Hand-over after the customer visit: six-rotor lidar survey drone

The customer surveys power lines and river banks from the air. They want a six-rotor drone that carries a laser scanner and brings home a point cloud with its position and attitude recorded on board. We expect to build 50 a year.

**Payload and view**
- 2 kg in all.
- The scanner is theirs: a Velodyne Puck LITE, 103.3 mm across and 72 mm long, 12 V, 8 W. Its foot has a 1/4-20 thread between two 4 mm dowel holes 88.9 mm apart.
- Nothing of the aircraft may stand in its view within 50° either side of straight down.

**Flight**
- Take-off mass 8 kg; 40 minutes' hover with the payload on.
- Their field chargers serve 22.2 V lithium packs, and their plan allows 870 W in hover.
- No rotor above 5,500 rpm, for noise near villages.
- Wind to 15 m/s, moderate rain, -40 to +45 °C.
- Touchdown at 0.5 m/s, also on ground that grips the feet.

**Handling**
- Ready to fly, it stays within a circle of 1.6 m, the pad on their trailer.
- For the road, every piece fits a case 700 x 650 x 350 mm inside.
- Rotors get knocked on trees. The crew must change a damaged one, with whatever carries it, in ten minutes with hex keys, and must not be able to fit the wrong one.

**Cost**
- Works cost €7,000 without the scanner; €10,000 for all tooling together.

**Our shop**
- We turn, mill, weld, cut and bend in house. Regular suppliers do composites, castings, injection and rubber mouldings, extrusions, thermoforming, plastic and metal printing, circuit boards, wiring and finishing.

---

**What the numbers ask for**

At 8 kg each rotor lifts 8 x 9.81 / 6 = 13 N in hover. For gusts and climb I want twice that, so I size for 30 N. Forty minutes at 870 W is 580 Wh. A pack of 25 Ah at 22.2 V holds 555 Wh and fails; 30 Ah holds 666 Wh and needs 87% of its charge. That pack weighs about 2.85 kg, a third of the craft, so the rest is laid out round it.

The hardest load is a touchdown at 0.5 m/s with gripped feet. I estimate 25 g on the pack (700 N) and 11 g on the payload behind soft mounts (2 kg, 220 N).

**Propellers between the pad and the noise limit**

Thrust goes with speed squared and diameter to the fourth power. I expect 30 N at 5,500 rpm from a 17 inch propeller. A 15 inch one would give 30 x (15/17)^4 = 18 N there, too little above hover. With the same 45 mm between tips, 20 inch propellers sweep 1.61 m and miss the pad. Propellers of the 17 inch class, 440 mm over the tips, on a radius of 485 mm sweep 1.41 m and leave 95 mm all round for a landing in wind. Neighbours turn opposite ways, so three propellers are mirrored. With one screw spacing for both hands, the crew could fit a propeller that pushes down. So the screws stand 12 mm apart in anticlockwise propellers, caps and motor bells, and 14 mm in clockwise ones. On the wrong bell each hole is 1 mm off, and its screw has only 0.1 mm of play.

**Arms that plug in**

The arms have to shrink for the case. If they folded down at the joint, 317 mm from the centre, the motors would point outward and stand 43 mm proud: 2 x (317 + 43) = 720 mm, too wide. Arms that come off leave a body 634 x 567 x 308 mm, and they also answer the knocked rotor.

Each arm has an aluminium spigot, 31 mm f7 and 45 mm long, in an H8 socket. Two M3 screws from above hold it, and a three-pole plug mates as it goes home. A tongue in the socket lies above for anticlockwise rotors and below for clockwise ones, so an arm enters only a socket of its own sense.

The arm is a PA12 sintering with an upturned tip. A 33 x 32 mm carbon tube runs inside it to the elbow. At about 70 GPa against 1.7, the tube is some twelve times as stiff as the nylon round it. An injection mould for this hollow, bent shape would take most of the tooling sum.

**A ring round the battery**

A central hub is the usual way to join six arms, but the pack would then sit on it instead of between the arms. Over a hub 40 mm deep that is 40 mm higher, and 308 + 40 = 348 mm would leave only 2 mm in the case. I weld six box beams of 6061, 30 x 40 x 1 mm, into a ring, with the arm sockets through its corners. The middle stays open for the pack, which lifts out through a hatch.

Flight loads hardly stress it. A rotor's 30 N at 347 mm from a side corner is 10.4 N m. If one side beam took it all in torsion, the shear would be 10,400 / (2 x 29 x 39 x 1) = 4.6 MPa. Stiffness sets the section: I estimate the lowest mode at 82 Hz against 63 Hz for rotors at 3,800 rpm in hover.

**Skin and frames at fifty a year**

Hand-laid carbon shells would be lighter, but their lay-up hours return with every craft. The cost aim decides for 1.3 mm polycarbonate, vacuum-formed, trimmed and painted. The floor and the hatch frame carry many bosses, ribs and ducts, so they are sintered in PA12 without tools.

Nylon shrinks about 0.09 mm per metre and kelvin more than aluminium. Over 60 K, at lugs 125 to 144 mm from the middle, that is up to 0.8 mm. A thin rigid bond could tear, so the floor hangs on 1.5 mm of elastic polyurethane glue, set by a pip on each lug.

**Legs outside the scanner's view**

The scanner lies with its axis along the flight path, 131 mm above the ground, and sweeps across the track. Skids 300 mm apart would cut its view at 49°. At 382 mm apart they leave 55°.

Two hoops of 7075 plate, milled to 6 mm except at the posts, stand across the craft under four 9 mm posts, tied by the skids. I estimate 16 N m at a post's foot in the gripped landing. The section there, bored for an M5 screw, has 64 mm³: 250 MPa. That is too near the 276 MPa yield of 6061, so the posts are 7075, which yields at 503 MPa.

**Scanner and inertial unit as one body**

Four silicone dampers keep rotor vibration from the payload, but they let it tilt. With the inertial unit in the aircraft, a tilt of 0.1° would shift a point 50 m below by 87 mm. So scanner, inertial unit, survey receiver and recorder share one milled aluminium housing below the dampers, with the scanner dowelled to its face. A wire loop keeps the payload if a damper tears.

The housing is sealed, so the recorder's 6 W leave through a 40 x 30 mm gap pad squeezed to 2.4 mm: 6 x 0.0024 / (3 x 0.0012) = 4 K across it. A membrane vent evens out the pressure.

**Power, heat and rain**

The motors are bought 380 rpm/V outrunners that drive the propellers directly, each on two ball bearings. They need about 0.30 N m in hover, against 0.42 rated. At 5,500 rpm that grows to 0.30 x (5,500 / 3,800)² = 0.63 N m, so close to the 0.65 peak that the torque there must be measured before release. The customer's scanner brings its own drive.

At 43 A the pack (12 milliohm) makes 22 W. A 40 mm fan draws air through the belly, past the pack and the speed controllers, and out through 22 floor slots. All these openings face down. The controllers are bought potted and the distribution board is varnished. The hatch closes on a foam gasket, and four channels drain the gutter round it.

Three phase leads run through each socket, with slack to draw either plug out and solder on a new one. The payload has a sealed supply and data plug and its own antenna lead.

**Building it and getting back in**

The ring is welded and anodised, then bonded to its frames and into the shells. The deck is wired on the bench with controllers, board, fan and radios. At 210 x 258 mm it passes the hatch's 214 x 262 mm opening, so it also comes out for repair. Arms, landing gear and payload follow, then battery, hatch and propellers.

**Check against the brief**

The model that follows doesn't have the lighter structure asked for here, nor a heater for the scanner; that structure, the customer's answer on frost and the checks still open below hold up its release.

- Payload 2 kg in all: met, about 1.56 kg with its mount.
- View 50°: met, 55°.
- Take-off mass 8 kg: missed. Hull 1.71, arms 0.65, motors 0.55, propellers 0.17, electronics and wiring 0.72, gear 0.35, battery 2.85 and payload 1.56 make 8.56 kg. A full 2 kg of payload would make it 9.0 kg. Shells, ring and arms must shed 0.56 kg; laminate for them has to be worked out, carbon for ring and arms but glass for the shells, as carbon would screen the aerials inside. It must be shown to save that much and to hold the lowest mode at 82 Hz, and its lay-up hours priced against the €7,000, its moulds against the €10,000.
- Hover at 870 W: missed. Power grows with mass to the power 1.5, so about 960 W. At 8 kg it would be 870 W again, which would also bring back the forty minutes; that leaves no watt to spare, so it must be measured in a hover.
- Forty minutes: missed, about 36 on the same 87% of the charge. Metal and polycarbonate instead of laminate cost this time.
- 5,500 rpm: to be tested, together with the thrust and torque there; the speed controllers are set to go no higher.
- Wind: to be tested. Drag on some 0.1 m² is 14 N, a lean of 9°.
- Rain: to be tested.
- -40 to +45 °C: missed below -10 °C, as the scanner's maker rates it only from there; the rest is to be tested. The customer must say whether surveys may stop at -10 °C; if not, a heater for the scanner has to be worked out, at some cost in flight time. The manual has the crew warm the pack in their car before a flight in hard frost. The payload's interface board may creep to 90 °C if left running on the ground for hours on the hottest day; it needs parts rated above that or a thermal cut-out, and neither is specified yet.
- Touchdown at 0.5 m/s: to be tested; the posts have a factor of two by estimate, but the payload plate, counted on its narrowest strip alone, comes near yield. Its stress has to be worked out for the whole plate, which must grow thicker than 2 mm if that leaves too little margin. At 1 m/s the posts come close to yield.
- 1.6 m circle: met, 1.41 m.
- Case: met, 634 x 567 x 308 mm for the largest piece, in 700 x 650 x 350 mm.
- Arm change in ten minutes: to be timed; it takes two screws. Neither an arm of the wrong sense nor a propeller of the wrong hand can be fitted, so that target is met; it makes the clockwise propellers and bells a special order.
- Cost: not costed; parts and hours have to be priced against the €7,000, and the forming moulds with all other tooling against the €10,000. Formed shells, sintered frames and arms, and the absence of injection moulds serve it; the clockwise propellers and bells, with their own screw spacing, cost more than stock ones, and shells, ring and arms of laminate would add to that.

One more weak spot: above about 4,900 rpm, 1.7 times hover thrust, the rotors run into the frame's modes. Gusts and climbs can take them there, so this stays open: a tap test must confirm the frequencies, and ring or arms must be stiffened if the vibration proves too strong.

design.py (build123d, millimetres) builds the pieces and their assembly, and ends with product, the parts list, where each made piece names the folder of its shop programs. Its other words: bodies: what moves as one, the first standing still; joins: how the copies of a body hold; joints: a tree, each at 0 in the pose drawn; cables: drawn only; order: each copy with the way it comes from, and how far; show: about six seconds of the product at work; in_place: wound, tied or threaded where it sits; yearly: how many are made in a year; spec: the ratings, loads, sizes and flows of such a product; drives: what moves each axis; tools: tool points with their payload; balances: it walks, flies, swims or balances; tolerances: datums, sizes and fits that matter, by piece. Part 1 of 4:

FILE: design.py
"""Six-rotor lidar survey drone. The nose points to -y; the skids stand on z = 0."""
import functools
import math
from bisect import bisect
from itertools import accumulate

from build123d import *


# Layout. Heights inside the body and the arms count from the plane of the arm axes.
ARM_Z = 257
ARM_ANGLES = (300, 0, 60, 120, 180, 240)
SLANTED = (300, 60, 120, 240)
HANDS = (1, -1) * 3  # three propellers are mirrored, or the craft could not hold its heading
MOTOR_R, JOINT_R, ARM_D = 485, 317, 36
M2_CLEAR, M25_CLEAR, M3_CLEAR, M4_CLEAR, M5_CLEAR = 2.2, 2.7, 3.2, 4.3, 5.3
PITCH = {2: 0.4, 2.5: 0.45, 3: 0.5, 4: 0.7, 5: 0.8}
CLINCH_HOLE, INSERT_HOLE, INSERT_BOSS_D, CHAMFER = 4.2, 4, 8.4, 0.5

BODY_A, BODY_B, FULLNESS = 167, 200, 2.2
DOME, BELLY, FLOOR = 51, 59, 45
FLOOR_BLEND, STUB_BLEND = 10, 26
KEEL, KEEL_FROM, KEEL_TO = 6, 180, 270
SHELL_T, GLUE = 1.3, 0.2
LINING = SHELL_T + GLUE
SEAM = 0.1  # half the bond line between the shells, filled and painted over
STUB_END = JOINT_R - 0.3
STRIP_T, TAIL_STRIP_T, STRIP_H = 2.2, 2.8, 12  # strips that lap the seam from inside
WINDOW_W, WINDOW_R, WINDOW_TOP_Y, WINDOW_FOOT_Y, WINDOW_GAP = 19, 4.5, -188, -170, 0.3
CAMERA_W, CAMERA_Y, CAMERA_L, CHEEK_T = 19, -173, 16, 2.5
CAMERA_INSERT_D, CAMERA_INSERT_L, CAMERA_THREAD = 3.6, 5.5, 4.5  # the camera's side threads are closed brass inserts, so no screw touches its case
SLED_H, SLED_T, SLED_SCREW_X, SLED_EAR = 20, 2, 23, 5  # the camera rides on a sled in the nose, the compass on one in the tail
NAV_RECEIVER, NAV_RECEIVER_Y, NAV_RECEIVER_Z = (28, 28, 9), 176, 1  # the compass lies 100 mm behind the pack and further from its leads

# Ring: six mitred box beams, TIG-welded to each other and to the arm sockets, which pass through its corners. It carries each arm's moment
# to its neighbours, and so holds the craft's lowest mode at 82 Hz, 30% above the 63 Hz at which the rotors hover
BEAM_W, BEAM_H, BEAM_T, BEAM_R, BEAM_DRAIN, BEAM_WINDOW = 30, 40, 1, 2, 4, (31, 22, 4)
SIDE_CORNER_R, SLANTED_CORNER_R = 138, 169
CROSS_X, CROSS_Y = SLANTED_CORNER_R * math.cos(math.radians(60)), SLANTED_CORNER_R * math.sin(math.radians(60))
SIDE_L, SIDE_MITRE = math.hypot(SIDE_CORNER_R - CROSS_X, CROSS_Y), math.degrees(math.atan2(SIDE_CORNER_R - CROSS_X, CROSS_Y))
SLANTED_MITRE, BEAM_DRAIN_X = (90 - SIDE_MITRE) / 2, 105
SIDE_ENDS = ((0, SIDE_MITRE, 270 - SIDE_MITRE), (SIDE_L, -SLANTED_MITRE, 330 - SIDE_MITRE))  # place along the beam, mitre, bearing of the socket
CROSS_ENDS = ((-CROSS_X, SLANTED_MITRE, 240), (CROSS_X, -SLANTED_MITRE, 300))
SLED_Y = CROSS_Y - BEAM_W / 2

# Hatch and the two frames
HATCH_A, HATCH_B, HATCH_T, HATCH_GAP, HATCH_Z = 121, 145, 1.5, 0.4, 32
HATCH_RIB_Z, HATCH_RIB_T, HATCH_RIB_GAP = 26, 2, 0.8
GASKET_T, GASKET_W, GASKET_SQUEEZE = 4, 4, 0.35
LEDGE_W, LEDGE_Z, LEDGE_T = 14, HATCH_Z - GASKET_T * (1 - GASKET_SQUEEZE), 2.2
SCUPPER_W, SCUPPER_L, SCUPPER_Z, SCUPPER_PAD = 4, 26, LEDGE_Z - 0.4, (16, 6)  # four channels let the rain out of the gutter round the hatch
LATCH_IN, LATCH_BOSS_D, LATCH_BOSS_L, LATCH_SEAT_Z, LATCH_WELL = 9.5, 9, 9, 35.5, 17  # the seats lie above the lowest point of the shell's rim
LATCH_TRAVEL = 0.4  # the hatch can be pushed this far past its shut place, so that each stud catches
LATCH_COUNT, SCUPPER_COUNT = 8, 4
LATCHES, SCUPPERS = ([((HATCH_A - LATCH_IN) * math.cos(k * math.pi / count), (HATCH_B - LATCH_IN) * math.sin(k * math.pi / count)) for k in range(1, 2 * count, 2)]
                     for count in (LATCH_COUNT, SCUPPER_COUNT))
STUD_D, STUD_HOLE, RECEPTACLE_D, CLIP_ROOM = 3.5, 3.7, 6, (7, 1.2)
STUD_CORD, STUD_RING_ROOM = 1.5, (7.4, 1.2)  # an O-ring under each stud's head
TAB_W, TAB_T, TAB_FOOT, TAB_ROOT, TAB_TIP = 36, 2.5, 88, 112, 134
WALL_A, WALL_B, WALL_T, FLANGE_W = 127, 151, 2, 10
LUG_W, LUG_TOP, LUG_GAP, BEAD_ROOM = 20, -11, 0.3, (10, 2)
FLOOR_BOND, PIP_D, PIP_X = 1.5, 6, 22  # the layer of elastic glue between floor and ring; a pip on each lug sets it
FOOT_W, FOOT_BEARINGS = 30, (15, 90, 165, 195, 270, 345)
RIB_T, RIB_Z, PAD_Z, SPAR_T, SPAR_Z = 2.5, -37, -40, 4, -28.5
MOUNT_XS, MOUNT_YS, MOUNT_BOSS_D = (22, 30), (-72, 85), 10
MOUNT_SCREWS = [(sx * x, y) for sx in (-1, 1) for x, y in zip(MOUNT_XS, MOUNT_YS)]
OUTLET_AT, OUTLET_PAD_D, COAX_AT, COAX_PAD_D, SMA_D, SMA_HOLE = (-47, 107), 22, (45, 107), 14, 6.35, 6.5
PAD_FACE_Z = -FLOOR - 0.5
SWITCHES, SWITCH_PAD_D, SWITCH_WELL, SWITCH_FACE_Z, SWITCH_Z = ((-74, 94), (74, 94)), 20, 16, -44.3, -42  # main and safety switch, sunk into the belly
BUTTON_D, BUTTON_THREAD = 8, 11
AERIAL, AERIAL_R, AERIAL_Z, FIN_W = (0.6, 10, 40), 160, -1.5, 12
AERIAL_BEARINGS = (30, 150, 210, 330)  # each radio has two opposite aerials, 13 mm outside the ring, so that one always sees the ground station

# Cooling. The fan draws 4 l/s through the belly, blows it round the pack, and then over the speed controllers to the slots in the floor.
# A hover makes 75 W, 22 W of it in the pack (43 A, 12 milliohm). Uncooled, it would warm by 16 K in a flight; the fan takes off 4 K, so it ends at 57 C on a day of 45 C.
# Grille and slots face down, out of the rain; against damp air the distribution board is lacquered and the controllers are potted
FAN_Y, FAN_W, FAN_H, FAN_BORE, FAN_PITCH = 108, 40, 15, 38, 32
FAN_SCREWS = [(sx * FAN_PITCH / 2, FAN_Y + sy * FAN_PITCH / 2) for sx in (-1, 1) for sy in (-1, 1)]
WELL_W, WELL_R, WELL_GAP, WELL_TOP, GRILLE_Z, GRILLE_T, GRILLE_PITCH = 45, 5, 0.6, -31, -47.5, 2.5, 4.2
SLOT_W, SLOT_L, SLOT_PITCH, SLOT_COUNT, SLOT_YS = 3, 30, 7, 11, (-12, 22)
AIR_SLOTS = [((k - (SLOT_COUNT - 1) / 2) * SLOT_PITCH, y) for y in SLOT_YS for k in range(SLOT_COUNT)]

# Arm joint, measured outward from the joint's plane
SOCKET_D, SOCKET_BORE, SOCKET_WALL, SOCKET_DEPTH = 33, 31, 1.5, 56.5
ARM_SOCKET_L, SIDE_SOCKET_L, SOCKET_HOLE = 184, 204, SOCKET_D + 0.2
SPIGOT_D = SOCKET_BORE - 0.04  # 31 H8/f7
SPIGOT_L, SPIGOT_BORE, NECK_BORE, THREAD_BORE, THREAD_RING = 45, 27, 26, 22.5, (-29, -12)
SPAR_D, SPAR_BORE, SPAR_TO = 33, 32, 134  # a carbon tube stiffens the arm as far as its elbow
COLLAR_L, TANG_D, TANG_L, TANG_BORE, ARM_PIN_D, ARM_PIN_L = 6, SPAR_BORE - 0.2, 30, 29.6, 2, 4
O_RING_X, O_RING_ROOT, O_RING_GROOVE = -5, 28.6, 2.1
SPIGOT_LEAD, TANG_ROOT = 1, 4
ARM_SCREW_XS, ARM_SCREW_Z, ARM_SCREW_SPOT, ARM_SCREW_HOLE = (-16, -25), SOCKET_D / 2 - 0.3, 6, 7
KEY_W, KEY_L, KEY_PLAY = 14, 10, 0.3  # the key enters its notch 3 mm before the plug's pins touch
PLUG_W, PLUG_H, POLE_PITCH, PLUG_CUP, PLUG_PIN, FEMALE_L, MALE_L = 20, 8, 6, 3, 7, 9, 14
CARRIER_L, PLUG_BACK, PLUG_FLOAT = 8, 2, 0.25
CATCH_X, CATCH_W, CATCH_T, CATCH_BARB = 5.8, 6, 0.9, 0.5
PLUG_GAP = SOCKET_DEPTH + THREAD_RING[0] - 2 * PLUG_BACK - FEMALE_L - MALE_L  # between the faces, so that the arm seats on its collar, not on its plug
CARRIER_SCREW_X, CARRIER_INSERT_Z = (CARRIER_L + PLUG_BACK) / 2 - SOCKET_DEPTH, 15.2
SOCKET_SCREW_XS = (*ARM_SCREW_XS, CARRIER_SCREW_X)
PLUG_COLLAR_L, PLUG_COLLAR_GRIP = 10, 0.6
LEAD_RISES = [118 if angle in SLANTED else 107 for angle in ARM_ANGLES]  # where the phase leads come up past the deck
SLEEVE_PLUG_RS = [rise + 9 + PLUG_CUP + FEMALE_L for rise in LEAD_RISES]

# Arm: sections from the joint to the upturned tip as top x, top z, bottom x, bottom z, width
ARM_T, POD_X, POD_Z, POD_BORE = 2, MOTOR_R - JOINT_R, 19, 36.2
ARM_ROWS = [(0, 18, 0, -18, 36), (23, 18, 23, -18, 36), (46, 18, 46, -18, 36), (69, 18, 69, -18, 36), (91, 18, 92, -18, 36),
            (110, 18, 114, -18, 36), (124, 18, 134, -18, 36.5), (134, 18, 152, -17.5, 38), (140, 18, 167, -15.5, 40.5),
            (143.5, 18.1, 179, -11.5, 42), (145.5, 18.3, 187, -5, 43), (146.7, 18.5, 189.5, 3, 42.6), (147.4, 18.7, 189, 11, 41.8),
            (147.8, POD_Z, 188.2, POD_Z, 40.4)]
ARM_WALLS = (ARM_T,) * 9 + (2.2, 2.6, 3.2, 3.6)  # at each section; the pod is thicker
SEAT_D, SEAT_TOP_D, SEAT_FLANGE, SEAT_SKIRT, SEAT_BORE, SEAT_FLOOR = 40, 34, 1.5, 7.5, 31, 3
SEAT_Z, SEAT_RIM, SEAT_SKIRT_D = POD_Z + SEAT_FLANGE, 0.5, POD_BORE - 0.2
DRAIN_X, DRAIN_D = 138, 2  # lets out the rain that follows the motor's leads
SEAT_SCREW_ANGLES, SEAT_SCREW_Z, SEAT_SCREW_R = (0, 100, 260), 14.5, 20.7
LEAD_X, LEAD_HOLE, LEAD_BORE, SHAFT_RECESS, SHAFT_RECESS_DEPTH = -10.5, 8.5, 6.6, 9, 2

# Motor and propeller, from the seat's top. Motor base: 4 x M3 on 25. Propeller hub: pilot 4, 2 x M3 at 12 if anticlockwise, at 14 if clockwise.
MOTOR_PCD, BELL_D, BELL_FROM, BELL_TO, HUB_Z, SHAFT_D = 25, 44.5, 2.5, 14, 17, 4
MOTOR_SCREW_ANGLES = (45, 135, 225, 315)
STATOR_D, STATOR_FROM, STATOR_L, AIR_GAP, BELL_WALL = 40, 4.6, 8, 0.25, 0.7
BEARING_ZS = (0.3, 6.3)
PROP_D, PROP_HUB, CAP_RIM, CAP_T, CAP_BORE = 440, (31, 20, 3), 4.5, 2.8, SHAFT_D + 0.2
PROP_HOLES = {1: 12, -1: 14}  # by hand, so that no propeller fits a motor of the other hand
BLADE_ROWS = [(13, 17, 0, 2.6), (28, 19, 11, 2.4), (46, 30, 18, 2.2), (68, 38, 18, 2), (92, 37, 16, 1.8), (118, 31, 14, 1.6),
              (144, 25, 12, 1.4), (170, 19, 11, 1.2), (192, 14, 10, 1.1), (208, 10, 9, 0.9), (PROP_D / 2, 5, 8, 0.7)]  # radius, chord, pitch angle, thickness

HOOP_Y, HOOP_T, HOOP_TOP, HOOP_DEPTH, HOOP_SAG = 170, 6, 193, 10, 10
POST_R, POST_X = HOOP_Y / math.sin(math.radians(60)), HOOP_Y / math.tan(math.radians(60))
HOOP_LAND, HOOP_PAD_L, HOOP_PAD_T, HOOP_PAD_FILLET = 6, 16, 15, 3  # under each post the hoop is thicker, to make up for the post's bore
HOOP_BACK = HOOP_PAD_T / 2 - HOOP_T
HOOP_BREAK = 0.3  # the craft is carried by its hoops, so their edges are broken on both faces
POST_D, POST_TOP = 9, 15.5
# The post stands in a bore 9 H7 in the hoop, with retaining compound, and its screw draws its tip into the drill's cone. The bore takes the landing's moment
POST_SINK, POST_TIP, POST_FIT, POST_DRILL, DRILL_SLOPE = 7.5, 1, POST_D - 0.03, POST_D - 0.2, 0.6
POST_FOOT = HOOP_TOP - POST_SINK - POST_TIP
POST_L, POST_HOLE = ARM_Z + POST_TOP - POST_FOOT, POST_D + 0.6
TOMMY_D, TOMMY_Z = 2.5, POST_L - 16.5  # a pin through this hole holds the post while the hoop is screwed on
BUSH_D, BUSH_BORE, BUSH_FLANGE_D, BUSH_FOOT, BUSH_SEAT, BUSH_TOP = 12, POST_D + 0.1, 16, -20, 0.3 - SOCKET_D / 2, 19.7
BUSH_HOLE = BUSH_D + 0.1
SKID_X, SKID_D, SKID_WALL, EYE_D = 191, 8, 1, 13
SKID_PLUG_L, SKID_PLUG_FLANGE = 16, 1
SKID_L = 2 * (HOOP_Y + HOOP_BACK - SKID_PLUG_FLANGE)

# Deck, battery and avionics
DECK_A, DECK_B, DECK_T, DECK_Z = 105, 129, 1.5, -25.5
DECK_TOP = DECK_Z + DECK_T
DECK_SCREW_X, DECK_SCREW_Y = 89, 119
DECK_SCREWS = [(sx * x, y) for x, y in ((DECK_SCREW_X, -51.5), (DECK_SCREW_X, 51.5), (MOUNT_XS[0], -DECK_SCREW_Y), (MOUNT_XS[1], DECK_SCREW_Y)) for sx in (-1, 1)]
NOTCH_RS, NOTCH_W, REAR_NOTCH_W, NOTCH_CORNER = [104 if angle in SLANTED else 101 for angle in ARM_ANGLES], 30, 50, 4
EDGING_L, EDGING_T, EDGING_LIP = NOTCH_W - 2 * NOTCH_CORNER, 0.8, 2.5  # a rubber strip lines each notch where the phase leads pass
BATTERY, BATTERY_Y, BATTERY_R = (150, 160, 54), -8, 12
TRAY_T, TRAY_WALL, TRAY_H, TRAY_WINDOW, BATTERY_PAD_T = 2.5, 2, 10, (120, 136, 8), 1.5
GUIDE_W, GUIDE_H, GUIDE_FLARE, GUIDE_X, GUIDE_Y = 12, 7, 4, 20, 61
TRAY_POCKET_D = 7  # over the heads of the speed controllers' screws
TRAY_SCREWS = [(sx * 67, sy * 55) for sx in (-1, 1) for sy in (-1, 1)]
DATA_LEAD_X, DATA_GROOVE_W = -8, 4  # the pack's data lead runs under the tray
STRAP_YS, STRAP_W, STRAP_T = (-31, 31), 20, 1.2
ESC_FROM, ESC_TO, ESC_W, ESC_H, ESC_SCREW_RS = 55, 98, 24, 9, (62, 82)
BOARD_T = 1.6
PDB_R, PDB_TONGUE, PDB_TAIL, PDB_Z, PDB_PAD_R = 43, 28, 62, -30, 38
PDB_HARNESS_X, PDB_PAYLOAD_X, PDB_PAYLOAD_Y, PDB_INLET_HOLE, PDB_POLE_HOLE = -3, 10, 56, 4.2, 2.2
PDB_INLET_Y, PDB_POLE, PDB_SIGNAL, SIGNAL_SIDES = -36, 3.5, 9.5, (1, 1, -1, 1, -1, -1)
PDB_SCREWS = [(sx * 31, sy * 18) for sx in (-1, 1) for sy in (-1, 1)]
INLET_Y, INLET_BODY, INLET_SCREW_X, INLET_POLE_X, POWER_MODULE_Y = -105, (32, 15), 21.5, 5.5, -72
RISER_AT, RISER = (0, 81), (38, 11)
TOWER_T, TOWER_FROM, TOWER_TO, TOWER_W, SHELF_Z, ANTENNA_Z = 2, 76, 116, 30, -2, 28
SURVEY_ANTENNA_Y, SURVEY_ANTENNA_D = 101, 50
RADIO, RADIO_AT, RADIO_SCREW_YS = (20, 30, 12), (89, 30), (-10, 10)
AUTOPILOT, AUTOPILOT_Y, FOAM, FOAM_X = (54, 34, 16), 96, (8, 30, 3), 22
JUNCTION, JUNCTION_AT = (14, 9, 10), (-42, 83)

BELLY_PLATE_W, BELLY_PLATE_YS, BELLY_PLATE_T, BELLY_GAP = 115, (-83, 92), 2, 3
BELLY_PLATE_Z = ARM_Z - FLOOR - BELLY_GAP - BELLY_PLATE_T
DAMPER_D, DAMPER_H = 15, 15
DAMPERS = [(sx * 48, sy * 71) for sx in (-1, 1) for sy in (-1, 1)]
PLATE_T, PLATE_W, PLATE_YS, PLATE_STEP_Y = 2, 162, (-80, 80), -30
PLATE_WINDOW_W = 56
PLATE_Z = BELLY_PLATE_Z - DAMPER_H - PLATE_T
LANYARD_D, LANYARD_X, LANYARD_W = 1.2, -52, 12  # a wire loop that keeps the payload if the dampers tear
LANYARD_HOLE, FERRULE_D, FERRULE_L = 3, 3.6, 7

# Scanner and navigation housing, along the scanner's axis from the face between them
HOUSING_R, HOUSING_CORNER, HOUSING_WALL, HOUSING_Y = 63, 4, 2.5, 9
HOUSING_FLAT = HOUSING_R * math.cos(math.radians(20))
SCANNER_Z = PLATE_Z - HOUSING_FLAT
HOUSING_L, HOUSING_FLOOR, JOINT_GAP, COVER_L, COVER_FLOOR = 35.6, 4, 1.3, 31.1, 2
COVER_AT = HOUSING_L + JOINT_GAP
COVER_SCREW_R, COVER_SCREW_ANGLES, COVER_BOSS_D, COVER_SEAT = 54, (30, 150, 230, 310), 9, 12
HOUSING_SCREW_ZS, HOUSING_SCREW_X, HOUSING_PAD, POCKET_CORNER = (10, 28), 11, 10, 6.5
SCANNER_D, SCANNER_BASE, SCANNER_WINDOW, SCANNER_CAP = 103.3, 11, 50, 11  # case and foot of the Velodyne Puck
SCANNER_L = SCANNER_BASE + SCANNER_WINDOW + SCANNER_CAP
SCANNER_DOWELS, DOWEL_D = 88.9, 4  # scanner foot: 1/4-20 UNC between two dowels
SCANNER_SCREW_SEAT, SCANNER_SCREW_SPOT = 3, 12
FACE_RING, FACE_CORD, FACE_GROOVE_W, FACE_GROOVE_DEPTH = 95, 1, 1.5, 0.8  # O-ring under the scanner, round all holes of the floor
COVER_HOLE, COVER_BORE, COVER_PAD_D, COVER_RING_D, COVER_RING_DEPTH = 3.4, 6, 6.8, 5.4, 0.8
PILOT_D, PILOT_DEPTH, HOUSING_GASKET_T, GASKET_EAR_D = 7, 1, 2, 11
LEAD_Z, LEAD_GROMMET, LEAD_SPOT, LEAD_FACES = 23, 7, 12, (-60.8, -56)  # where the scanner's lead enters the housing
SCANNER_LEAD_D, SCANNER_GROMMET_BORE = 4, 3.2  # the lead widens the grommet's bore, which seals and grips it
STACK_POSTS = [(sx * 36, sy * 22) for sx in (-1, 1) for sy in (-1, 1)]
INTERFACE, STACK_LS, BODY_LEAD_X, SCANNER_LEAD_X = (84, 56), (24, 20), 14, -12
IMU, IMU_Y, IMU_SCREW_X = (38, 32, 16.5), 27, 14
RECEIVER, RECEIVER_Y, RECEIVER_SCREW_X = (52, 28, 12.5), -25, 21
RECORDER, GLAND_Y, GLAND_HOLE, BUTTON_Y, BUTTON_HOLE = (82, 54, 14), -40, 12.2, 40, BUTTON_D + 0.2
COVER_COAX_AT = (-20, -35)
VENT_AT, VENT_HOLE, VENT_D, VENT_T = (20, BUTTON_Y), COVER_HOLE, 10, 0.3  # the sealed housing breathes through a membrane inside its cover
THERMAL_PAD = (40, 30, 3)  # it takes the recorder's heat into the cover
SADDLE_W, SADDLE_H, SADDLE_T, SADDLE_Y, SADDLE_SCREW_X = 86, 27, 9, -57.5, 33
LINER_T, LINER_GAP, LINER_ANGLE = 2, 1.4, 50  # foam between saddle and scanner
ROD_D, ROD_PROUD, FRONT_SPACER_L, REAR_SPACER_L = 3, 5.5, 25, 8
FRONT_STIRRUP_X = (SCANNER_D + ROD_D) / 2
REAR_STIRRUP_Y, REAR_STIRRUP_R = HOUSING_Y + HOUSING_L + JOINT_GAP / 2, HOUSING_CORNER + ROD_D / 2
CORNER_CENTRE = (HOUSING_FLAT - HOUSING_CORNER) / math.cos(math.radians(20))
REAR_STIRRUP_X = CORNER_CENTRE * math.cos(math.radians(10)) + REAR_STIRRUP_R
STIRRUP_LEGS = [(s * x, y) for x, y in ((FRONT_STIRRUP_X, SADDLE_Y), (REAR_STIRRUP_X, REAR_STIRRUP_Y)) for s in (-1, 1)]
HOUSING_SCREWS = [(s * HOUSING_SCREW_X, HOUSING_Y + z) for s in (-1, 1) for z in HOUSING_SCREW_ZS]

UP = (Align.CENTER, Align.CENTER, Align.MIN)
DOWN = (Align.CENTER, Align.CENTER, Align.MAX)
OUTWARD = (Align.MIN, Align.CENTER, Align.CENTER)
CUT, KEEP = Mode.SUBTRACT, Mode.INTERSECT


# ---------------------------------------------------------------- shapes that several pieces share

def polar(radius, angle):
    return radius * math.cos(math.radians(angle)), radius * math.sin(math.radians(angle))


def facing(point, way):
    return Location(Plane(point, z_dir=way))


def profile(points, axis=Axis.Z):
    """The half section of a round piece, from (radius, place along the axis)."""
    with BuildSketch(Plane.XZ) as half:
        Polygon(*[p if axis == Axis.Z else p[::-1] for p in points], align=None)
    return half.sketch


def tapped_hole(d, thread, drilled):
    """A blind tapped hole that runs down from the origin and ends in the drill's point."""
    core = (d - PITCH[d]) / 2
    with BuildPart() as hole:
        revolve(profile([(0, 0), (d / 2, 0), (d / 2, -thread), (core, -thread), (core, -drilled), (0, -drilled - 0.6 * core)]), Axis.Z)
    return hole.part


def countersunk_hole(d, clear, depth):
    """A hole for an ISO 10642 head whose top lies at the origin."""
    head = 1.12 * d
    with BuildPart() as hole:
        revolve(profile([(0, 2), (head, 2), (head, 0), (clear / 2, clear / 2 - head), (clear / 2, -depth), (0, -depth)]), Axis.Z)
    return hole.part


def oval_band(outer, inner, z0, z1):
    """A band between two ellipses that lie so far outside the hatch's edge; with no inner one, a full oval."""
    with BuildPart() as band:
        with BuildSketch(Plane.XY.offset(z0)):
            Ellipse(HATCH_A + outer, HATCH_B + outer)
            if inner is not None:
                Ellipse(HATCH_A + inner, HATCH_B + inner, mode=CUT)
        extrude(amount=z1 - z0)
    return band.part


def blended(a, b, width):
    """The smaller of two distances, rounded over width where they meet."""
    return min(a, b) - width / 6 * max(1 - abs(a - b) / width, 0) ** 3


def off_skin(x, y, z):
    """How far a point lies outside the body: an oval lens with a flat floor, blended into six round stubs; those over the posts have a keel."""
    high = DOME if z > 0 else BELLY
    u, v, w = abs(x) / BODY_A, abs(y) / BODY_B, z / high
    plan = (u ** FULLNESS + v ** FULLNESS) ** (1 / FULLNESS) + 1e-9
    level = math.hypot(plan, w)
    slope = math.hypot(plan * (u / plan) ** (FULLNESS - 1) / BODY_A, plan * (v / plan) ** (FULLNESS - 1) / BODY_B, w / high)
    lens = -blended((1 - level) * level / slope, z + FLOOR, FLOOR_BLEND)
    along, across = polar(math.hypot(x, y), math.remainder(math.degrees(math.atan2(y, x)), 60))
    radius = math.hypot(across, z) + 1e-9
    rise = min(max((KEEL_TO - along) / (KEEL_TO - KEEL_FROM), 0), 1) * min(max(2 * along / KEEL_FROM - 1, 0), 1)
    keel = KEEL * rise * rise * (3 - 2 * rise) * (min(z, 0) / radius) ** 2 * (abs(y) > abs(x) * math.tan(math.pi / 6))
    return blended(lens, radius - ARM_D / 2 - keel, STUB_BLEND)


def skin_normal(point, step=0.01):
    x, y, z = point
    return Vector(off_skin(x + step, y, z) - off_skin(x - step, y, z), off_skin(x, y + step, z) - off_skin(x, y - step, z),
                  (off_skin(x, y, z + step) - off_skin(x, y, z - step)) * (abs(z) > step)).normalized()


def skin_point(way):
    """Where the ray from the body's centre meets the skin."""
    (x, y, z), near, far = Vector(way).normalized(), 10, 400
    for _ in range(30):
        mid = (near + far) / 2
        near, far = (mid, far) if off_skin(x * mid, y * mid, z * mid) < 0 else (near, mid)
    return Vector(x, y, z) * near


@functools.cache
def stringer(arm, roll, count=34):
    """Skin points with their normals, from the plane between two arms out to the stub's end; roll is the angle about the arm."""
    out = Vector(1, 0, 0).rotate(Axis.Z, arm)
    side = Vector(0, 1, 0).rotate(Axis.X, roll).rotate(Axis.Z, arm)
    first, last = math.atan2(math.tan(math.pi / 6), abs(math.cos(math.radians(roll)))), math.atan2(ARM_D / 2, STUB_END)

    def at(share):
        angle = first * (last / first) ** share
        return skin_point(out * math.cos(angle) + side * math.sin(angle))

    fine, root = [at(k / 60) for k in range(61)], skin_point(out + side * 0.13)
    run = [0, *accumulate((b - a).length * (1 + 2.5 * math.exp(-((b - root).length / 35) ** 2)) for a, b in zip(fine, fine[1:]))]
    spots = [(bisect(run, s := run[-1] * k / count) - 1, s) for k in range(1, count)]
    points = [fine[0], *(at((i + (s - run[i]) / (run[i + 1] - run[i])) / 60) for i, s in spots), out * STUB_END + side * (ARM_D / 2)]
    return [(p, skin_normal(p)) for p in points]


@functools.cache
def half_body(side, depth=0.0):
    """The solid under the skin, or so far inside it, above (1) or below (-1) the arm axes: one loft for each arm's sector."""
    rolls = (0, 4, 9, 15, 22, 30, 39, 49, 59, 69, 79, 90)
    faces, rim = [], []
    for arm in ARM_ANGLES:
        quarters = [[[p - n * depth for p, n in stringer(arm, side * (90 + way * (90 - roll)))] for roll in rolls] for way in (-1, 1)]
        frames = [Wire([Edge.make_spline([line[k] for line in quarter], parameters=list(range(len(rolls)))) for quarter in quarters])
                  for k in range(len(quarters[0][0]))]
        sector = Shell.make_loft(frames)
        chord = Edge.make_line(quarters[0][0][-1], quarters[1][0][-1])
        faces += [*sector.faces(), Face(Wire([*frames[-1].edges(), chord]))]
        rim += [chord, *(e for e in sector.edges() if abs((e @ 0.5).Z) < 1e-3)]
    return Solid(Shell([*faces, Face(Wire(rim))])).fix()


def lining(blank, side, depth, thickness):
    """What lies of the blank in a layer under the skin."""
    with BuildPart() as layer:
        add(blank)
        add(half_body(side, depth), mode=KEEP)
        add(half_body(side, depth + thickness), mode=CUT)
    return layer.part


def window_outline(side, grow=0.0):
    """The notch for the nose window in one shell, seen from above."""
    with BuildSketch() as notch:
        with Locations((0, (WINDOW_TOP_Y if side > 0 else WINDOW_FOOT_Y) + grow)):
            RectangleRounded(WINDOW_W + 2 * grow, 50, WINDOW_R + grow, align=(Align.CENTER, Align.MAX))
    return notch.sketch


def oval_loft(rows, steps=8):
    """A solid through the elliptical sections of an arm, lofted in two halves so that it can't twist at the elbow."""
    step, halves = math.pi / steps, ([], [])
    for x0, z0, x1, z1, width in rows:
        top, bottom = Vector(x0, 0, z0), Vector(x1, 0, z1)
        for half, wide in zip(halves, (Vector(0, width / 2, 0), Vector(0, -width / 2, 0))):
            points = [(top + bottom) / 2 + (top - bottom) * (math.cos(k * step) / 2) + wide * math.sin(k * step) for k in range(steps + 1)]
            half.append(Edge.make_spline(points, [wide * step, wide * -step], parameters=list(range(steps + 1)), scale=False))
    skin = [face for half in halves for face in Shell.make_loft([Wire([edge]) for edge in half]).faces()]
    return Solid(Shell([*skin, *(Face(Wire([half[k] for half in halves])) for k in (0, -1))])).fix()


def inset(row, wall):
    x0, z0, x1, z1, width = row
    share = wall / math.hypot(x1 - x0, z1 - z0)
    return x0 + (x1 - x0) * share, z0 + (z1 - z0) * share, x1 - (x1 - x0) * share, z1 - (z1 - z0) * share, width - 2 * wall


def nonagon(depth=0.0):
    """The housing's outline, or so far inside it: one corner down, one face up."""
    with BuildSketch() as outline:
        RegularPolygon(HOUSING_FLAT - depth, 9, major_radius=False, rotation=-90)
        fillet(outline.vertices(), HOUSING_CORNER if depth == 0 else POCKET_CORNER)
    return outline.sketch


def housing_room(pad):
    """The pocket of either half of the housing, round the four screw bosses and the pads at top and bottom."""
    with BuildSketch() as room:
        RegularPolygon(HOUSING_FLAT - HOUSING_WALL, 9, major_radius=False, rotation=-90)
        for angle in COVER_SCREW_ANGLES:
            with Locations(Rot(0, 0, angle) * Pos(COVER_SCREW_R + 6, 0)):
                SlotCenterToCenter(12, COVER_BOSS_D, mode=CUT)
        if pad:
            with Locations((0, HOUSING_FLAT - pad)):
                Rectangle(2 * HOUSING_R, pad, align=(Align.CENTER, Align.MIN), mode=CUT)
            with Locations((0, LEAD_FACES[1])):
                Rectangle(2 * HOUSING_R, pad, align=(Align.CENTER, Align.MAX), mode=CUT)
        offset(amount=-POCKET_CORNER, kind=Kind.ARC)
        offset(amount=POCKET_CORNER, kind=Kind.ARC)
    return room.sketch


# ---------------------------------------------------------------- body

ARM_SCREW_SPOTS = [polar(JOINT_R + x, angle) for angle in ARM_ANGLES for x in SOCKET_SCREW_XS]
POSTS = [polar(POST_R, angle) for angle in SLANTED]
SHELL_PLAY = 0.6  # round whatever passes through a shell; the glue fills it
LATCH_PLACES, SCUPPER_PLACES = ([Pos(x, y, 0) * Rot(0, 0, math.degrees(math.atan2(y, x))) for x, y in spots] for spots in (LATCHES, SCUPPERS))


def scuppers():
    """Four level channels from the gutter's floor out to where the dome has fallen below it."""
    with BuildPart() as channels, Locations(*SCUPPER_PLACES), Locations((LATCH_IN - 0.5, 0, SCUPPER_Z)):
        Box(SCUPPER_L, SCUPPER_W, DOME - SCUPPER_Z, align=(Align.MIN, Align.CENTER, Align.MIN))
    return channels.part


def make_upper_shell():
    with BuildPart() as shell:
        add(half_body(1))
        add(half_body(1, SHELL_T), mode=CUT)
        split(bisect_by=Plane.XY.offset(SEAM))
        add(oval_band(0, None, 0, 2 * DOME), mode=CUT)
        add(scuppers(), mode=CUT)
        extrude(window_outline(1), DOME, mode=CUT)
        with Locations(*ARM_SCREW_SPOTS):
            Cylinder(ARM_SCREW_HOLE / 2, DOME, align=UP, mode=CUT)
        with Locations(*POSTS):
            Cylinder((BUSH_D + SHELL_PLAY) / 2, DOME, align=UP, mode=CUT)
    return shell.part


BELLY_PADS = [*((at, MOUNT_BOSS_D) for at in MOUNT_SCREWS), (OUTLET_AT, OUTLET_PAD_D), (COAX_AT, COAX_PAD_D), *((at, SWITCH_PAD_D) for at in SWITCHES)]
BELLY_HOLES = [*((at, POST_HOLE) for at in POSTS), *((at, d + SHELL_PLAY) for at, d in BELLY_PADS)]


def well_outline(grow=0.0):
    with BuildSketch() as outline, Locations((0, FAN_Y)):
        RectangleRounded(WELL_W + 2 * grow, WELL_W + 2 * grow, WELL_R + grow)
    return outline.sketch


def make_lower_shell():
    with BuildPart() as shell:
        add(half_body(-1))
        add(half_body(-1, SHELL_T), mode=CUT)
        split(bisect_by=Plane.XY.offset(-SEAM), keep=Keep.BOTTOM)
        extrude(window_outline(-1), -BELLY, mode=CUT)
        with BuildSketch():
            for at, d in BELLY_HOLES:
                with Locations(at):
                    Circle(d / 2)
            add(well_outline(SHELL_PLAY / 2))
            with Locations(*AIR_SLOTS):
                SlotOverall(SLOT_L, SLOT_W, rotation=90)
        extrude(amount=-BELLY, mode=CUT)
    return shell.part


def nose_curve(depth):
    """The body's rim in its middle plane, so far under the skin, as (distance from the centre, height)."""
    skin = [skin_point((0, *polar(1, elevation))) for elevation in range(-13, 9)]
    return [tuple(p - skin_normal(p) * depth)[1:] for p in skin]


def make_nose_window():
    with BuildPart() as notches:
        for side in (1, -1):
            extrude(window_outline(side, -WINDOW_GAP), side * DOME)
    with BuildPart() as window:
        with BuildSketch(Plane.YZ):
            with BuildLine():
                outer, inner = Spline(nose_curve(0)), Spline(nose_curve(SHELL_T))
                Line(outer @ 0, inner @ 0)
                Line(outer @ 1, inner @ 1)
            make_face()
        revolve(axis=Axis.Z)
        add(notches.part, mode=KEEP)
    return window.part


def seam_band(first, last, thickness):
    """The strip behind the seam between two bearings from the centre; it is the same either way up."""
    with BuildPart() as wedge:
        with BuildSketch():
            Polygon(polar(100, first), polar(300, first), polar(300, last), polar(100, last), align=None)
        extrude(amount=STRIP_H / 2, both=True)
    upper = lining(wedge.part, 1, LINING, thickness)
    with BuildPart() as band:
        add(upper)
        add(upper.mirror(Plane.XY))
    return band.part


def make_side_strip():
    return seam_band(12, 50, STRIP_T)


def make_tail_strip():
    return seam_band(70, 110, TAIL_STRIP_T)


CHEEK_X = CAMERA_W / 2 + 0.2


def make_camera_mount():
    with BuildPart() as bezel:
        with Locations((0, WINDOW_FOOT_Y + 7, 0)):
            Box(WINDOW_W + 12, 50, 2 * DOME, align=(Align.CENTER, Align.MAX, Align.CENTER))
    with BuildPart() as wings:
        with BuildSketch():
            Polygon(polar(100, 250), polar(300, 250), polar(300, 290), polar(100, 290), align=None)
        extrude(amount=STRIP_H / 2, both=True)
        add(bezel.part)
    upper, chin, strip_foot = lining(wings.part, 1, LINING, STRIP_T), lining(bezel.part, -1, LINING, STRIP_T), Plane.XY.offset(-STRIP_H / 2)
    with BuildPart() as mount:
        add(upper)
        add(upper.mirror(Plane.XY).split(strip_foot))
        add(chin.split(strip_foot, Keep.BOTTOM))
        with BuildSketch(Plane.XZ.offset(-CAMERA_Y)):
            with Locations((0, -1.5)):
                RectangleRounded(WINDOW_W - 5, 24, 4)
        extrude(amount=40, mode=CUT)
    return mount.part


def sled(way, tip, nose_top, floor_z, floor_to):
    """Two cheeks with a floor between them, which reach through a cross beam's window to the nose (-1) or the tail (1); their ears are screwed to the beam."""
    low, root = -SLED_H / 2, SLED_Y - SLED_T
    with BuildPart() as part:
        for x in (CHEEK_X, -CHEEK_X - CHEEK_T):
            with BuildSketch(Plane.YZ.offset(x)):
                Polygon(*[(way * y, z) for y, z in ((root, low), (CROSS_Y + BEAM_W / 2, low), (tip, low / 2), (tip, nose_top), (CROSS_Y + BEAM_W / 2, nose_top),
                                                    (root, -low))][::way], align=None)
            extrude(amount=CHEEK_T)
        with Locations((0, way * (SLED_Y + floor_to) / 2, floor_z)):
            Box(2 * CHEEK_X, floor_to - SLED_Y, SLED_T, align=DOWN)
        with BuildSketch(Plane.XZ.offset(-way * (SLED_Y - SLED_T / 2))):
            RectangleRounded(2 * (SLED_SCREW_X + SLED_EAR), SLED_H, 3)
            Rectangle(2 * CHEEK_X, SLED_H, mode=CUT)
            with GridLocations(2 * SLED_SCREW_X, 0, 2, 1):
                Circle(M3_CLEAR / 2 + 0.1, mode=CUT)
        extrude(amount=SLED_T / 2, both=True)
    return part.part


def make_camera_cradle():  # the camera tilts between its cheeks
    with BuildPart() as cradle:
        add(sled(-1, CAMERA_L / 2 - CAMERA_Y, 6, SLED_T - SLED_H / 2, -CAMERA_Y - CAMERA_L / 2 - 4))
        with Locations((0, CAMERA_Y, 0)):
            Cylinder(M2_CLEAR / 2, 2 * CAMERA_W, rotation=(0, 90, 0), mode=CUT)
    return cradle.part


def make_receiver_sled():
    tip = NAV_RECEIVER_Y + NAV_RECEIVER[1] / 2 - 2
    return sled(1, tip, NAV_RECEIVER_Z, NAV_RECEIVER_Z, tip)


def beam(ends):
    """A side of the ring, along x, with the ring's middle toward +y; each end is mitred, and notched for half of a socket."""
    (start, *_), (end, *_) = ends
    with BuildPart() as tube:
        with BuildSketch(Plane.YZ.offset(start - BEAM_W)):
            RectangleRounded(BEAM_W, BEAM_H, BEAM_R)
            RectangleRounded(BEAM_W - 2 * BEAM_T, BEAM_H - 2 * BEAM_T, BEAM_R - BEAM_T, mode=CUT)
        extrude(amount=end - start + 2 * BEAM_W)
        for (x, mitre, bearing), keep in zip(ends, (Keep.TOP, Keep.BOTTOM)):
            split(bisect_by=Plane((x, 0, 0), z_dir=(*polar(1, -mitre), 0)), keep=keep)
            with Locations(facing((x, 0, 0), (*polar(1, bearing), 0))):
                Cylinder(SOCKET_HOLE / 2, 3 * BEAM_W, mode=CUT)
    return tube.part


def make_side_beam():  # its holes vent it for welding and drain it after anodising
    with BuildPart() as tube:
        add(beam(SIDE_ENDS))
        with Locations((BEAM_DRAIN_X, 0, 0)):
            Cylinder(BEAM_DRAIN / 2, 2 * BEAM_H, mode=CUT)
    return tube.part


def beam_window():
    with BuildSketch(Plane.XZ) as window:
        RectangleRounded(*BEAM_WINDOW)
    return window.sketch


def make_cross_beam():  # a sled passes through its window
    with BuildPart() as tube:
        add(beam(CROSS_ENDS))
        extrude(beam_window(), BEAM_W, both=True, mode=CUT)
        with Locations(*[facing((s * SLED_SCREW_X, 0, 0), (0, 1, 0)) for s in (-1, 1)]):
            Cylinder(CLINCH_HOLE / 2, BEAM_W, align=UP, mode=CUT)
    return tube.part


def ring_inside(depth):
    """The hexagon that lies so far inside the ring's inner faces."""
    with BuildSketch() as outline:
        Polygon(*[polar(SLANTED_CORNER_R if angle in SLANTED else SIDE_CORNER_R, angle) for angle in ARM_ANGLES], align=None)
        offset(amount=-BEAM_W / 2 - depth, kind=Kind.INTERSECTION)
    return outline.sketch


DECK_ARMS = [Pos(x, y) * Rot(0, 0, math.copysign(90, y) if abs(y) == DECK_SCREW_Y else math.degrees(math.atan2(y, x))) for x, y in DECK_SCREWS]


def lug_outline(width):
    """On each deck boss's arm, what lies between the inner side of the lips and the wall."""
    with BuildSketch() as outline:
        with Locations(*DECK_ARMS):
            Rectangle(50, width, align=(Align.MIN, Align.CENTER))
        Ellipse(WALL_A - 1, WALL_B - 1, mode=KEEP)
        add(ring_inside(LUG_GAP + WALL_T), mode=CUT)
    return outline.sketch


def make_centre_frame():  # the body's floor, bonded under the ring
    wall, under = WALL_A - HATCH_A, -BEAM_H / 2 - FLOOR_BOND
    fin_places = [Rot(0, 0, bearing) * Pos(AERIAL_R, 0, under) for bearing in AERIAL_BEARINGS]
    with BuildPart() as blank:
        # a low wall, with room for the beads of the side corners
        add(oval_band(wall, wall - WALL_T, -FLOOR, under))
        with Locations((0, 0, under)):
            Box(3 * WALL_A, *BEAD_ROOM, align=DOWN, mode=CUT)
        # eight lugs, each with a seat under a beam, a lip against it, a web and a pip
        extrude(Pos(0, 0, under) * lug_outline(LUG_W), RIB_T, dir=(0, 0, -1))
        extrude(Pos(0, 0, under) * (lug_outline(LUG_W) & ring_inside(LUG_GAP)), LUG_TOP - under, dir=(0, 0, 1))
        extrude(Pos(0, 0, under) * lug_outline(SPAR_T), FLOOR + under, dir=(0, 0, -1))
        with Locations(*DECK_ARMS), Locations((PIP_X, 0, under)):
            Cylinder(PIP_D / 2, FLOOR_BOND, align=UP)
        with Locations(*fin_places):  # the feet of the aerials' fins
            Box(AERIAL_R - WALL_A, FIN_W, WALL_T, align=(Align.MAX, Align.CENTER, Align.MAX))
        # floor: a grid of four beams, and the ribs that carry the payload bosses, the deck bosses and the pads
        with BuildSketch(Plane.XY.offset(-FLOOR)):
            with Locations(*[(0, y) for y in MOUNT_YS]):
                Rectangle(2 * WALL_A, 4)
            with Locations(*[(x, y + math.copysign(WALL_B / 2, y)) for x, y in MOUNT_SCREWS]):
                Rectangle(RIB_T, WALL_B)
            with Locations(*[(s * DECK_SCREW_X, MOUNT_YS[0]) for s in (-1, 1)]):
                Rectangle(RIB_T, MOUNT_YS[1] - MOUNT_YS[0], align=(Align.CENTER, Align.MIN))
            with Locations(*MOUNT_SCREWS):
                Circle(MOUNT_BOSS_D / 2 + 2)
            Ellipse(WALL_A - 1, WALL_B - 1, mode=KEEP)
        extrude(amount=FLOOR + RIB_Z)
        with BuildSketch(Plane.XY.offset(-FLOOR)):
            with Locations(*DECK_ARMS):
                Circle(4)
                Rectangle(50, SPAR_T, align=(Align.MIN, Align.CENTER))
            Ellipse(WALL_A - 1, WALL_B - 1, mode=KEEP)
        extrude(amount=FLOOR + DECK_Z)
        with BuildSketch(Plane.XY.offset(-FLOOR)):  # spars from the payload bosses to the deck bosses
            for x, y in MOUNT_SCREWS:
                with Locations((x, (y + math.copysign(DECK_SCREW_Y, y)) / 2)):
                    Rectangle(SPAR_T, DECK_SCREW_Y - abs(y))
        extrude(amount=FLOOR + SPAR_Z)
        with BuildSketch(Plane.XY.offset(-FLOOR)):  # straps that tie the two sockets' pads and the fan's well to beam and spars
            for x, y in (OUTLET_AT, COAX_AT):
                with Locations((x, y)):
                    Rectangle(8, y - MOUNT_YS[1], align=(Align.CENTER, Align.MAX))
                with Locations(((x + math.copysign(WELL_W / 2 - 1, x)) / 2, y)):
                    Rectangle(abs(x) - WELL_W / 2 + 1, 12)
        extrude(amount=FLOOR + PAD_Z)
        # the flange to which the lower shell is bonded with elastic glue
        add(oval_band(wall + FLANGE_W / 2, wall - FLANGE_W / 2 - WALL_T, -FLOOR, under - WALL_T) - half_body(-1, LINING + WALL_T))
        with Locations(*[(x, y, DECK_Z) for x, y in DECK_SCREWS]):
            Cylinder(INSERT_HOLE / 2, 7, align=DOWN, mode=CUT)
    # what passes through the belly: payload bosses, pads for sockets and switches, and the fan's well with its grille
    with BuildPart() as pads:
        with Locations(*[(x, y, -FLOOR - BELLY_GAP) for x, y in MOUNT_SCREWS]):
            Cylinder(MOUNT_BOSS_D / 2, 8, align=UP)
        for at, pad in ((OUTLET_AT, OUTLET_PAD_D), (COAX_AT, COAX_PAD_D)):
            with Locations((*at, PAD_FACE_Z)):
                Cylinder(pad / 2, PAD_Z - PAD_FACE_Z, align=UP)
        with Locations(*[(x, y, SWITCH_FACE_Z) for x, y in SWITCHES]):
            Cylinder(SWITCH_PAD_D / 2, RIB_Z - SWITCH_FACE_Z, align=UP)
        extrude(Pos(0, 0, GRILLE_Z) * well_outline(), WELL_TOP - GRILLE_Z)
    with BuildPart() as holes:
        with Locations(*[(x, y, -FLOOR - BELLY_GAP) for x, y in MOUNT_SCREWS]):
            Cylinder(2.5, 10, align=UP)
        for at, bore in ((OUTLET_AT, 12.3), (COAX_AT, SMA_HOLE), *((at, BUTTON_D + 0.3) for at in SWITCHES)):
            with Locations((*at, PAD_FACE_Z)):
                Cylinder(bore / 2, RIB_Z - PAD_FACE_Z, align=UP)
        with Locations(*[(x, y, SWITCH_Z) for x, y in SWITCHES]):
            Cylinder(SWITCH_WELL / 2, 5, align=DOWN)
        extrude(Pos(0, 0, GRILLE_Z + GRILLE_T) * well_outline(FAN_W / 2 + WELL_GAP - WELL_W / 2), FAN_H)
        with BuildSketch(Plane.XY.offset(GRILLE_Z)), Locations((0, FAN_Y)), GridLocations(GRILLE_PITCH, 0, 9, 1):
            SlotOverall(FAN_BORE, SLOT_W, rotation=90)
        extrude(amount=GRILLE_T)
    with BuildPart() as fins, Locations(*fin_places):  # for the aerials, outside the ring
        Box(WALL_T, FIN_W, AERIAL_Z + AERIAL[2] / 2 - under, align=(Align.MAX, Align.CENTER, Align.MIN))
    with BuildPart() as frame:
        add([blank.part & half_body(-1, LINING), pads.part, fins.part])
        add(holes.part, mode=CUT)
    return frame.part

def make_hatch_frame():  # it stands on the ring, and is bonded under the rim of the upper shell
    foot, under, boss = BEAM_H / 2, LEDGE_Z - LEDGE_T, HATCH_Z - LATCH_BOSS_L
    with BuildPart() as blank:
        # the gutter's wall on six feet, the flange under the shell, and the ledge for the gasket
        with Locations(*[Rot(0, 0, bearing) for bearing in FOOT_BEARINGS]):
            Box(BODY_B, FOOT_W, 2 * DOME, align=OUTWARD)
        add(oval_band(GLUE + WALL_T, GLUE, foot, under), mode=KEEP)
        add(oval_band(GLUE + WALL_T, GLUE, under, FLOOR))
        add(oval_band(FLANGE_W, 1, under, FLOOR) - half_body(1, LINING + WALL_T))
        add(oval_band(1, -LEDGE_W, under, LEDGE_Z))
        with Locations(*SCUPPER_PLACES), Locations((LATCH_IN + WALL_T / 2, 0, SCUPPER_Z - SCUPPER_PAD[1])):
            Box(SCUPPER_L - WALL_T, SCUPPER_PAD[0], DOME / 2, align=(Align.MIN, Align.CENTER, Align.MIN))
        with Locations(*LATCH_PLACES):
            # bosses for the hatch's receptacles; their undersides set the gasket's squeeze, and their tops stop the hatch
            with Locations((0, 0, boss)):
                Box(LATCH_IN + WALL_T - 0.5, SPAR_T, LEDGE_Z - 1 - boss, align=(Align.MIN, Align.CENTER, Align.MIN))
                Cylinder(LATCH_BOSS_D / 2, LATCH_BOSS_L - LATCH_TRAVEL, align=UP)
                Cylinder((RECEPTACLE_D + GLUE) / 2, LATCH_BOSS_L, align=UP, mode=CUT)
            with Locations((0, 0, HATCH_Z)):
                Cylinder(CLIP_ROOM[0] / 2, CLIP_ROOM[1], align=DOWN, mode=CUT)
    with BuildPart() as frame:
        add(blank.part & half_body(1, LINING))
        add(scuppers(), mode=CUT)
    return frame.part


def make_hatch():  # a rib inside the ledge locates it and keeps its rim down between the latches; a tab at the rear lifts it
    rib = oval_band(-LEDGE_W - HATCH_RIB_GAP, -LEDGE_W - HATCH_RIB_GAP - HATCH_RIB_T, HATCH_RIB_Z, 2 * DOME)
    with BuildPart() as hatch:
        add([oval_band(-HATCH_GAP, None, HATCH_Z, 2 * DOME), rib])
        add(half_body(1), mode=KEEP)
        with BuildSketch(Plane.YZ) as tab:
            Polygon((TAB_FOOT, HATCH_Z), (TAB_ROOT + TAB_T, HATCH_Z), (TAB_ROOT + TAB_T, DOME - TAB_T), (TAB_TIP, DOME - TAB_T), (TAB_TIP, DOME), (TAB_ROOT, DOME),
                    (TAB_FOOT, DOME - 6.5), align=None)
            fillet(tab.vertices().filter_by_position(Axis.Y, DOME - TAB_T, DOME), 1)
        extrude(amount=TAB_W / 2, both=True)
        with BuildPart(mode=CUT):
            add(oval_band(-7, None, HATCH_Z, 2 * DOME))
            add(half_body(1, HATCH_T), mode=KEEP)
            add(rib, mode=CUT)
            with Locations(*LATCHES):
                Cylinder(LATCH_WELL / 2 + HATCH_T, 2 * DOME, align=UP, mode=CUT)
        with Locations(*LATCH_PLACES), Locations((0, 0, LATCH_SEAT_Z)):  # wells that drain over the edge into the gutter
            Cylinder(LATCH_WELL / 2, 10, align=UP, mode=CUT)
            Box(LATCH_WELL, LATCH_WELL, 10, align=(Align.MIN, Align.CENTER, Align.MIN), mode=CUT)
            Cylinder(STUD_RING_ROOM[0] / 2, STUD_RING_ROOM[1], align=DOWN, mode=CUT)
            Cylinder(STUD_HOLE / 2, 10, mode=CUT)
    return hatch.part


def make_hatch_gasket():  # soft closed-cell EPDM, about 25 kPa at a quarter's squeeze
    with BuildPart() as gasket:
        with BuildSketch():
            Ellipse(HATCH_A - 1, HATCH_B - 1)
            Ellipse(HATCH_A - 1 - GASKET_W, HATCH_B - 1 - GASKET_W, mode=CUT)
        extrude(amount=GASKET_T)
    return gasket.part


# ---------------------------------------------------------------- arms; x runs outward from the joint

def socket_tube(length):
    """Drawn tube, bored for the spigot; the plug's carrier stops on the shoulder at the end of that bore."""
    outer, bore, tube = SOCKET_D / 2, SOCKET_BORE / 2, SOCKET_D / 2 - SOCKET_WALL
    with BuildPart() as socket:
        revolve(profile([(tube, CHAMFER - length), (tube + CHAMFER, -length), (outer, -length), (outer, 0), (bore + 0.4, 0), (bore, -1),
                         (bore, -SOCKET_DEPTH), (tube, -SOCKET_DEPTH)], Axis.X), Axis.X)
        with Locations(*[(x, 0, ARM_SCREW_Z) for x in SOCKET_SCREW_XS]):
            Cylinder(ARM_SCREW_SPOT / 2, 2, align=UP, mode=CUT)
            Cylinder(M3_CLEAR / 2, 6, mode=CUT)
    return socket.part


def make_side_socket():
    return socket_tube(SIDE_SOCKET_L)


def make_arm_socket():  # the four slanted sockets also carry the landing gear
    with BuildPart() as socket:
        add(socket_tube(ARM_SOCKET_L))
        with Locations((POST_R - JOINT_R, 0, BUSH_SEAT)):
            Cylinder(BUSH_FLANGE_D / 2, 2, align=DOWN, mode=CUT)
            Cylinder(BUSH_HOLE / 2, 2 * SOCKET_D, align=UP, mode=CUT)
    return socket.part


def key_notch():
    """The spigot's notches for the key, one above and one below."""
    with BuildSketch() as notch:
        with Locations((-SPIGOT_L, 0)):
            RectangleRounded(2 * (KEY_L + 0.5), KEY_W + 2 * KEY_PLAY, 5)
    return notch.sketch


def make_arm_spigot():
    fit, collar, tang, root, half = SPIGOT_D / 2, SPAR_D / 2, TANG_D / 2, O_RING_ROOT / 2, O_RING_GROOVE / 2
    ring_from, ring_to = THREAD_RING
    with BuildPart() as spigot:
        revolve(profile([(SPIGOT_BORE / 2, -SPIGOT_L), (fit - SPIGOT_LEAD, -SPIGOT_L), (fit, SPIGOT_LEAD - SPIGOT_L), (fit, O_RING_X - half), (root, O_RING_X - half),
                         (root, O_RING_X + half), (fit, O_RING_X + half), (fit, 0), (collar, 0), (collar, COLLAR_L), (tang, COLLAR_L), (tang, TANG_L - CHAMFER),
                         (tang - CHAMFER, TANG_L), (TANG_BORE / 2, TANG_L), (TANG_BORE / 2, TANG_ROOT + (TANG_BORE - NECK_BORE) / 2), (NECK_BORE / 2, TANG_ROOT),
                         (NECK_BORE / 2, ring_to), (THREAD_BORE / 2, ring_to), (THREAD_BORE / 2, ring_from), (SPIGOT_BORE / 2, ring_from)], Axis.X), Axis.X)
        with Locations(*[(x, 0, 0) for x in ARM_SCREW_XS]):
            Cylinder(1.5, SPIGOT_D, align=UP, mode=CUT)
        with Locations((COLLAR_L / 2, 0, ARM_D / 2)):
            Cylinder(ARM_PIN_D / 2, ARM_PIN_L, align=DOWN, mode=CUT)
        extrude(key_notch(), SPIGOT_D, both=True, mode=CUT)
    return spigot.part


def plug_outline(grow=0.0):
    """The section of the three-pole plugs, MR60; two cut corners key it."""
    with BuildSketch(Plane.YZ) as outline:
        Rectangle(PLUG_W + 2 * grow, PLUG_H + 2 * grow)
        chamfer(outline.vertices().group_by(Axis.Y)[-1], 1.5)
    return outline.sketch


def plug_pocket(length):
    """The room for a plug whose back lies on a shoulder at x = 0, with a window for its leads."""
    with BuildPart() as pocket:
        extrude(plug_outline(PLUG_FLOAT), length)
        with BuildSketch(Plane.YZ):
            SlotCenterToCenter(2 * POLE_PITCH, 5)
        extrude(amount=-PLUG_BACK)
    return pocket.part


def carrier(bore, key_from, key_to, side):
    """A disc in whose pocket a plug floats between the shoulder and two catches, with a tongue above (1) or below (-1) that lies in a notch of the spigot."""
    rim, under, outer = bore / 2 - 0.1, SPIGOT_BORE / 2 + 0.2, SOCKET_BORE / 2 - 0.2
    wall, barb, end = PLUG_H / 2 + PLUG_FLOAT, PLUG_H / 2 - CATCH_BARB, CARRIER_L
    with BuildPart() as disc:
        revolve(profile([(min(under, rim - 0.5), key_from), (outer, key_from), (outer, key_to), (under, key_to), (under, end), (min(under, rim - 0.5), end)], Axis.X), Axis.X)
        with BuildSketch(), Locations(((key_from + key_to) / 2, 0)):
            RectangleRounded(key_to - key_from, KEY_W, 4.7)
        extrude(amount=side * SOCKET_BORE, mode=KEEP)
        revolve(profile([(0, -PLUG_BACK), (rim, -PLUG_BACK), (rim, end), (0, end)], Axis.X), Axis.X)
        add(plug_pocket(end), mode=CUT)
        Box(end, CATCH_W + 1.2, 2 * (wall + 2 * CATCH_T), align=OUTWARD, mode=CUT)
        with BuildSketch(Plane.XZ):
            Polygon((0, wall), (CATCH_X, wall), (CATCH_X, barb), (CATCH_X + 0.5, barb), (end, wall), (end, wall + CATCH_T), (0, wall + CATCH_T), align=None)
            mirror(about=Plane.XZ)
        extrude(amount=CATCH_W / 2, both=True)
    return disc.part


def make_socket_carrier():  # its tongue is the arm's key; a screw from outside holds it, in whichever of its two holes lies on top
    with BuildPart() as holder:
        add(carrier(SOCKET_BORE, 0, FEMALE_L + KEY_L, 1))
        with Locations(*[facing((CARRIER_SCREW_X + SOCKET_DEPTH - PLUG_BACK, 0, s * CARRIER_INSERT_Z), (0, 0, s)) for s in (-1, 1)]):
            Cylinder(INSERT_HOLE / 2, 13, mode=CUT)
    return holder.part


def make_plug_collar():  # foam, at its free size; it holds the inner pair of plugs in the socket until they are drawn out by hand
    with BuildPart() as collar:
        with BuildSketch():
            Circle(SOCKET_D / 2 - SOCKET_WALL + PLUG_COLLAR_GRIP)
            Rectangle(PLUG_H, PLUG_W, mode=CUT)
        extrude(amount=PLUG_COLLAR_L)
    return collar.part


def make_spigot_carrier():  # its tongue fills the notch that belongs to the other hand, so that an arm enters only a socket of its own sense
    with BuildPart() as holder:
        add(carrier(SPIGOT_BORE, MALE_L - KEY_L, MALE_L - 0.3, -1))
        chamfer(holder.faces().sort_by(Axis.X)[0].outer_wire().edges(), 0.3)
    return holder.part


def seat_screw_places():
    return [Pos(POD_X, 0, SEAT_SCREW_Z) * facing((*polar(SEAT_SCREW_R, angle), 0), (*polar(1, angle), 0)) for angle in SEAT_SCREW_ANGLES]


def make_arm():
    bore = SPAR_D / 2 + 0.1
    with BuildPart() as arm:
        add(oval_loft(ARM_ROWS))
        with Locations((POD_X, 0, POD_Z)):
            Cylinder(POD_BORE / 2, SEAT_SKIRT + 0.5, align=DOWN, mode=CUT)
        add(oval_loft([*map(inset, ARM_ROWS[:-1], ARM_WALLS)]), mode=CUT)
        revolve(profile([(0, 0), (bore, 0), (bore, SPAR_TO), (0, SPAR_TO)], Axis.X), Axis.X, mode=CUT)  # seat of the carbon tube
        with Locations((COLLAR_L / 2, 0, 0)):  # the pin that sets the motor upright on the spigot within 0.4 degrees
            Cylinder((ARM_PIN_D + GLUE) / 2, ARM_D, align=UP, mode=CUT)
        with Locations(*seat_screw_places()):
            add(countersunk_hole(2.5, M25_CLEAR, 5), mode=CUT)
        with Locations((DRAIN_X, 0, 0)):
            Cylinder(DRAIN_D / 2, ARM_D, align=DOWN, mode=CUT)
    return arm.part
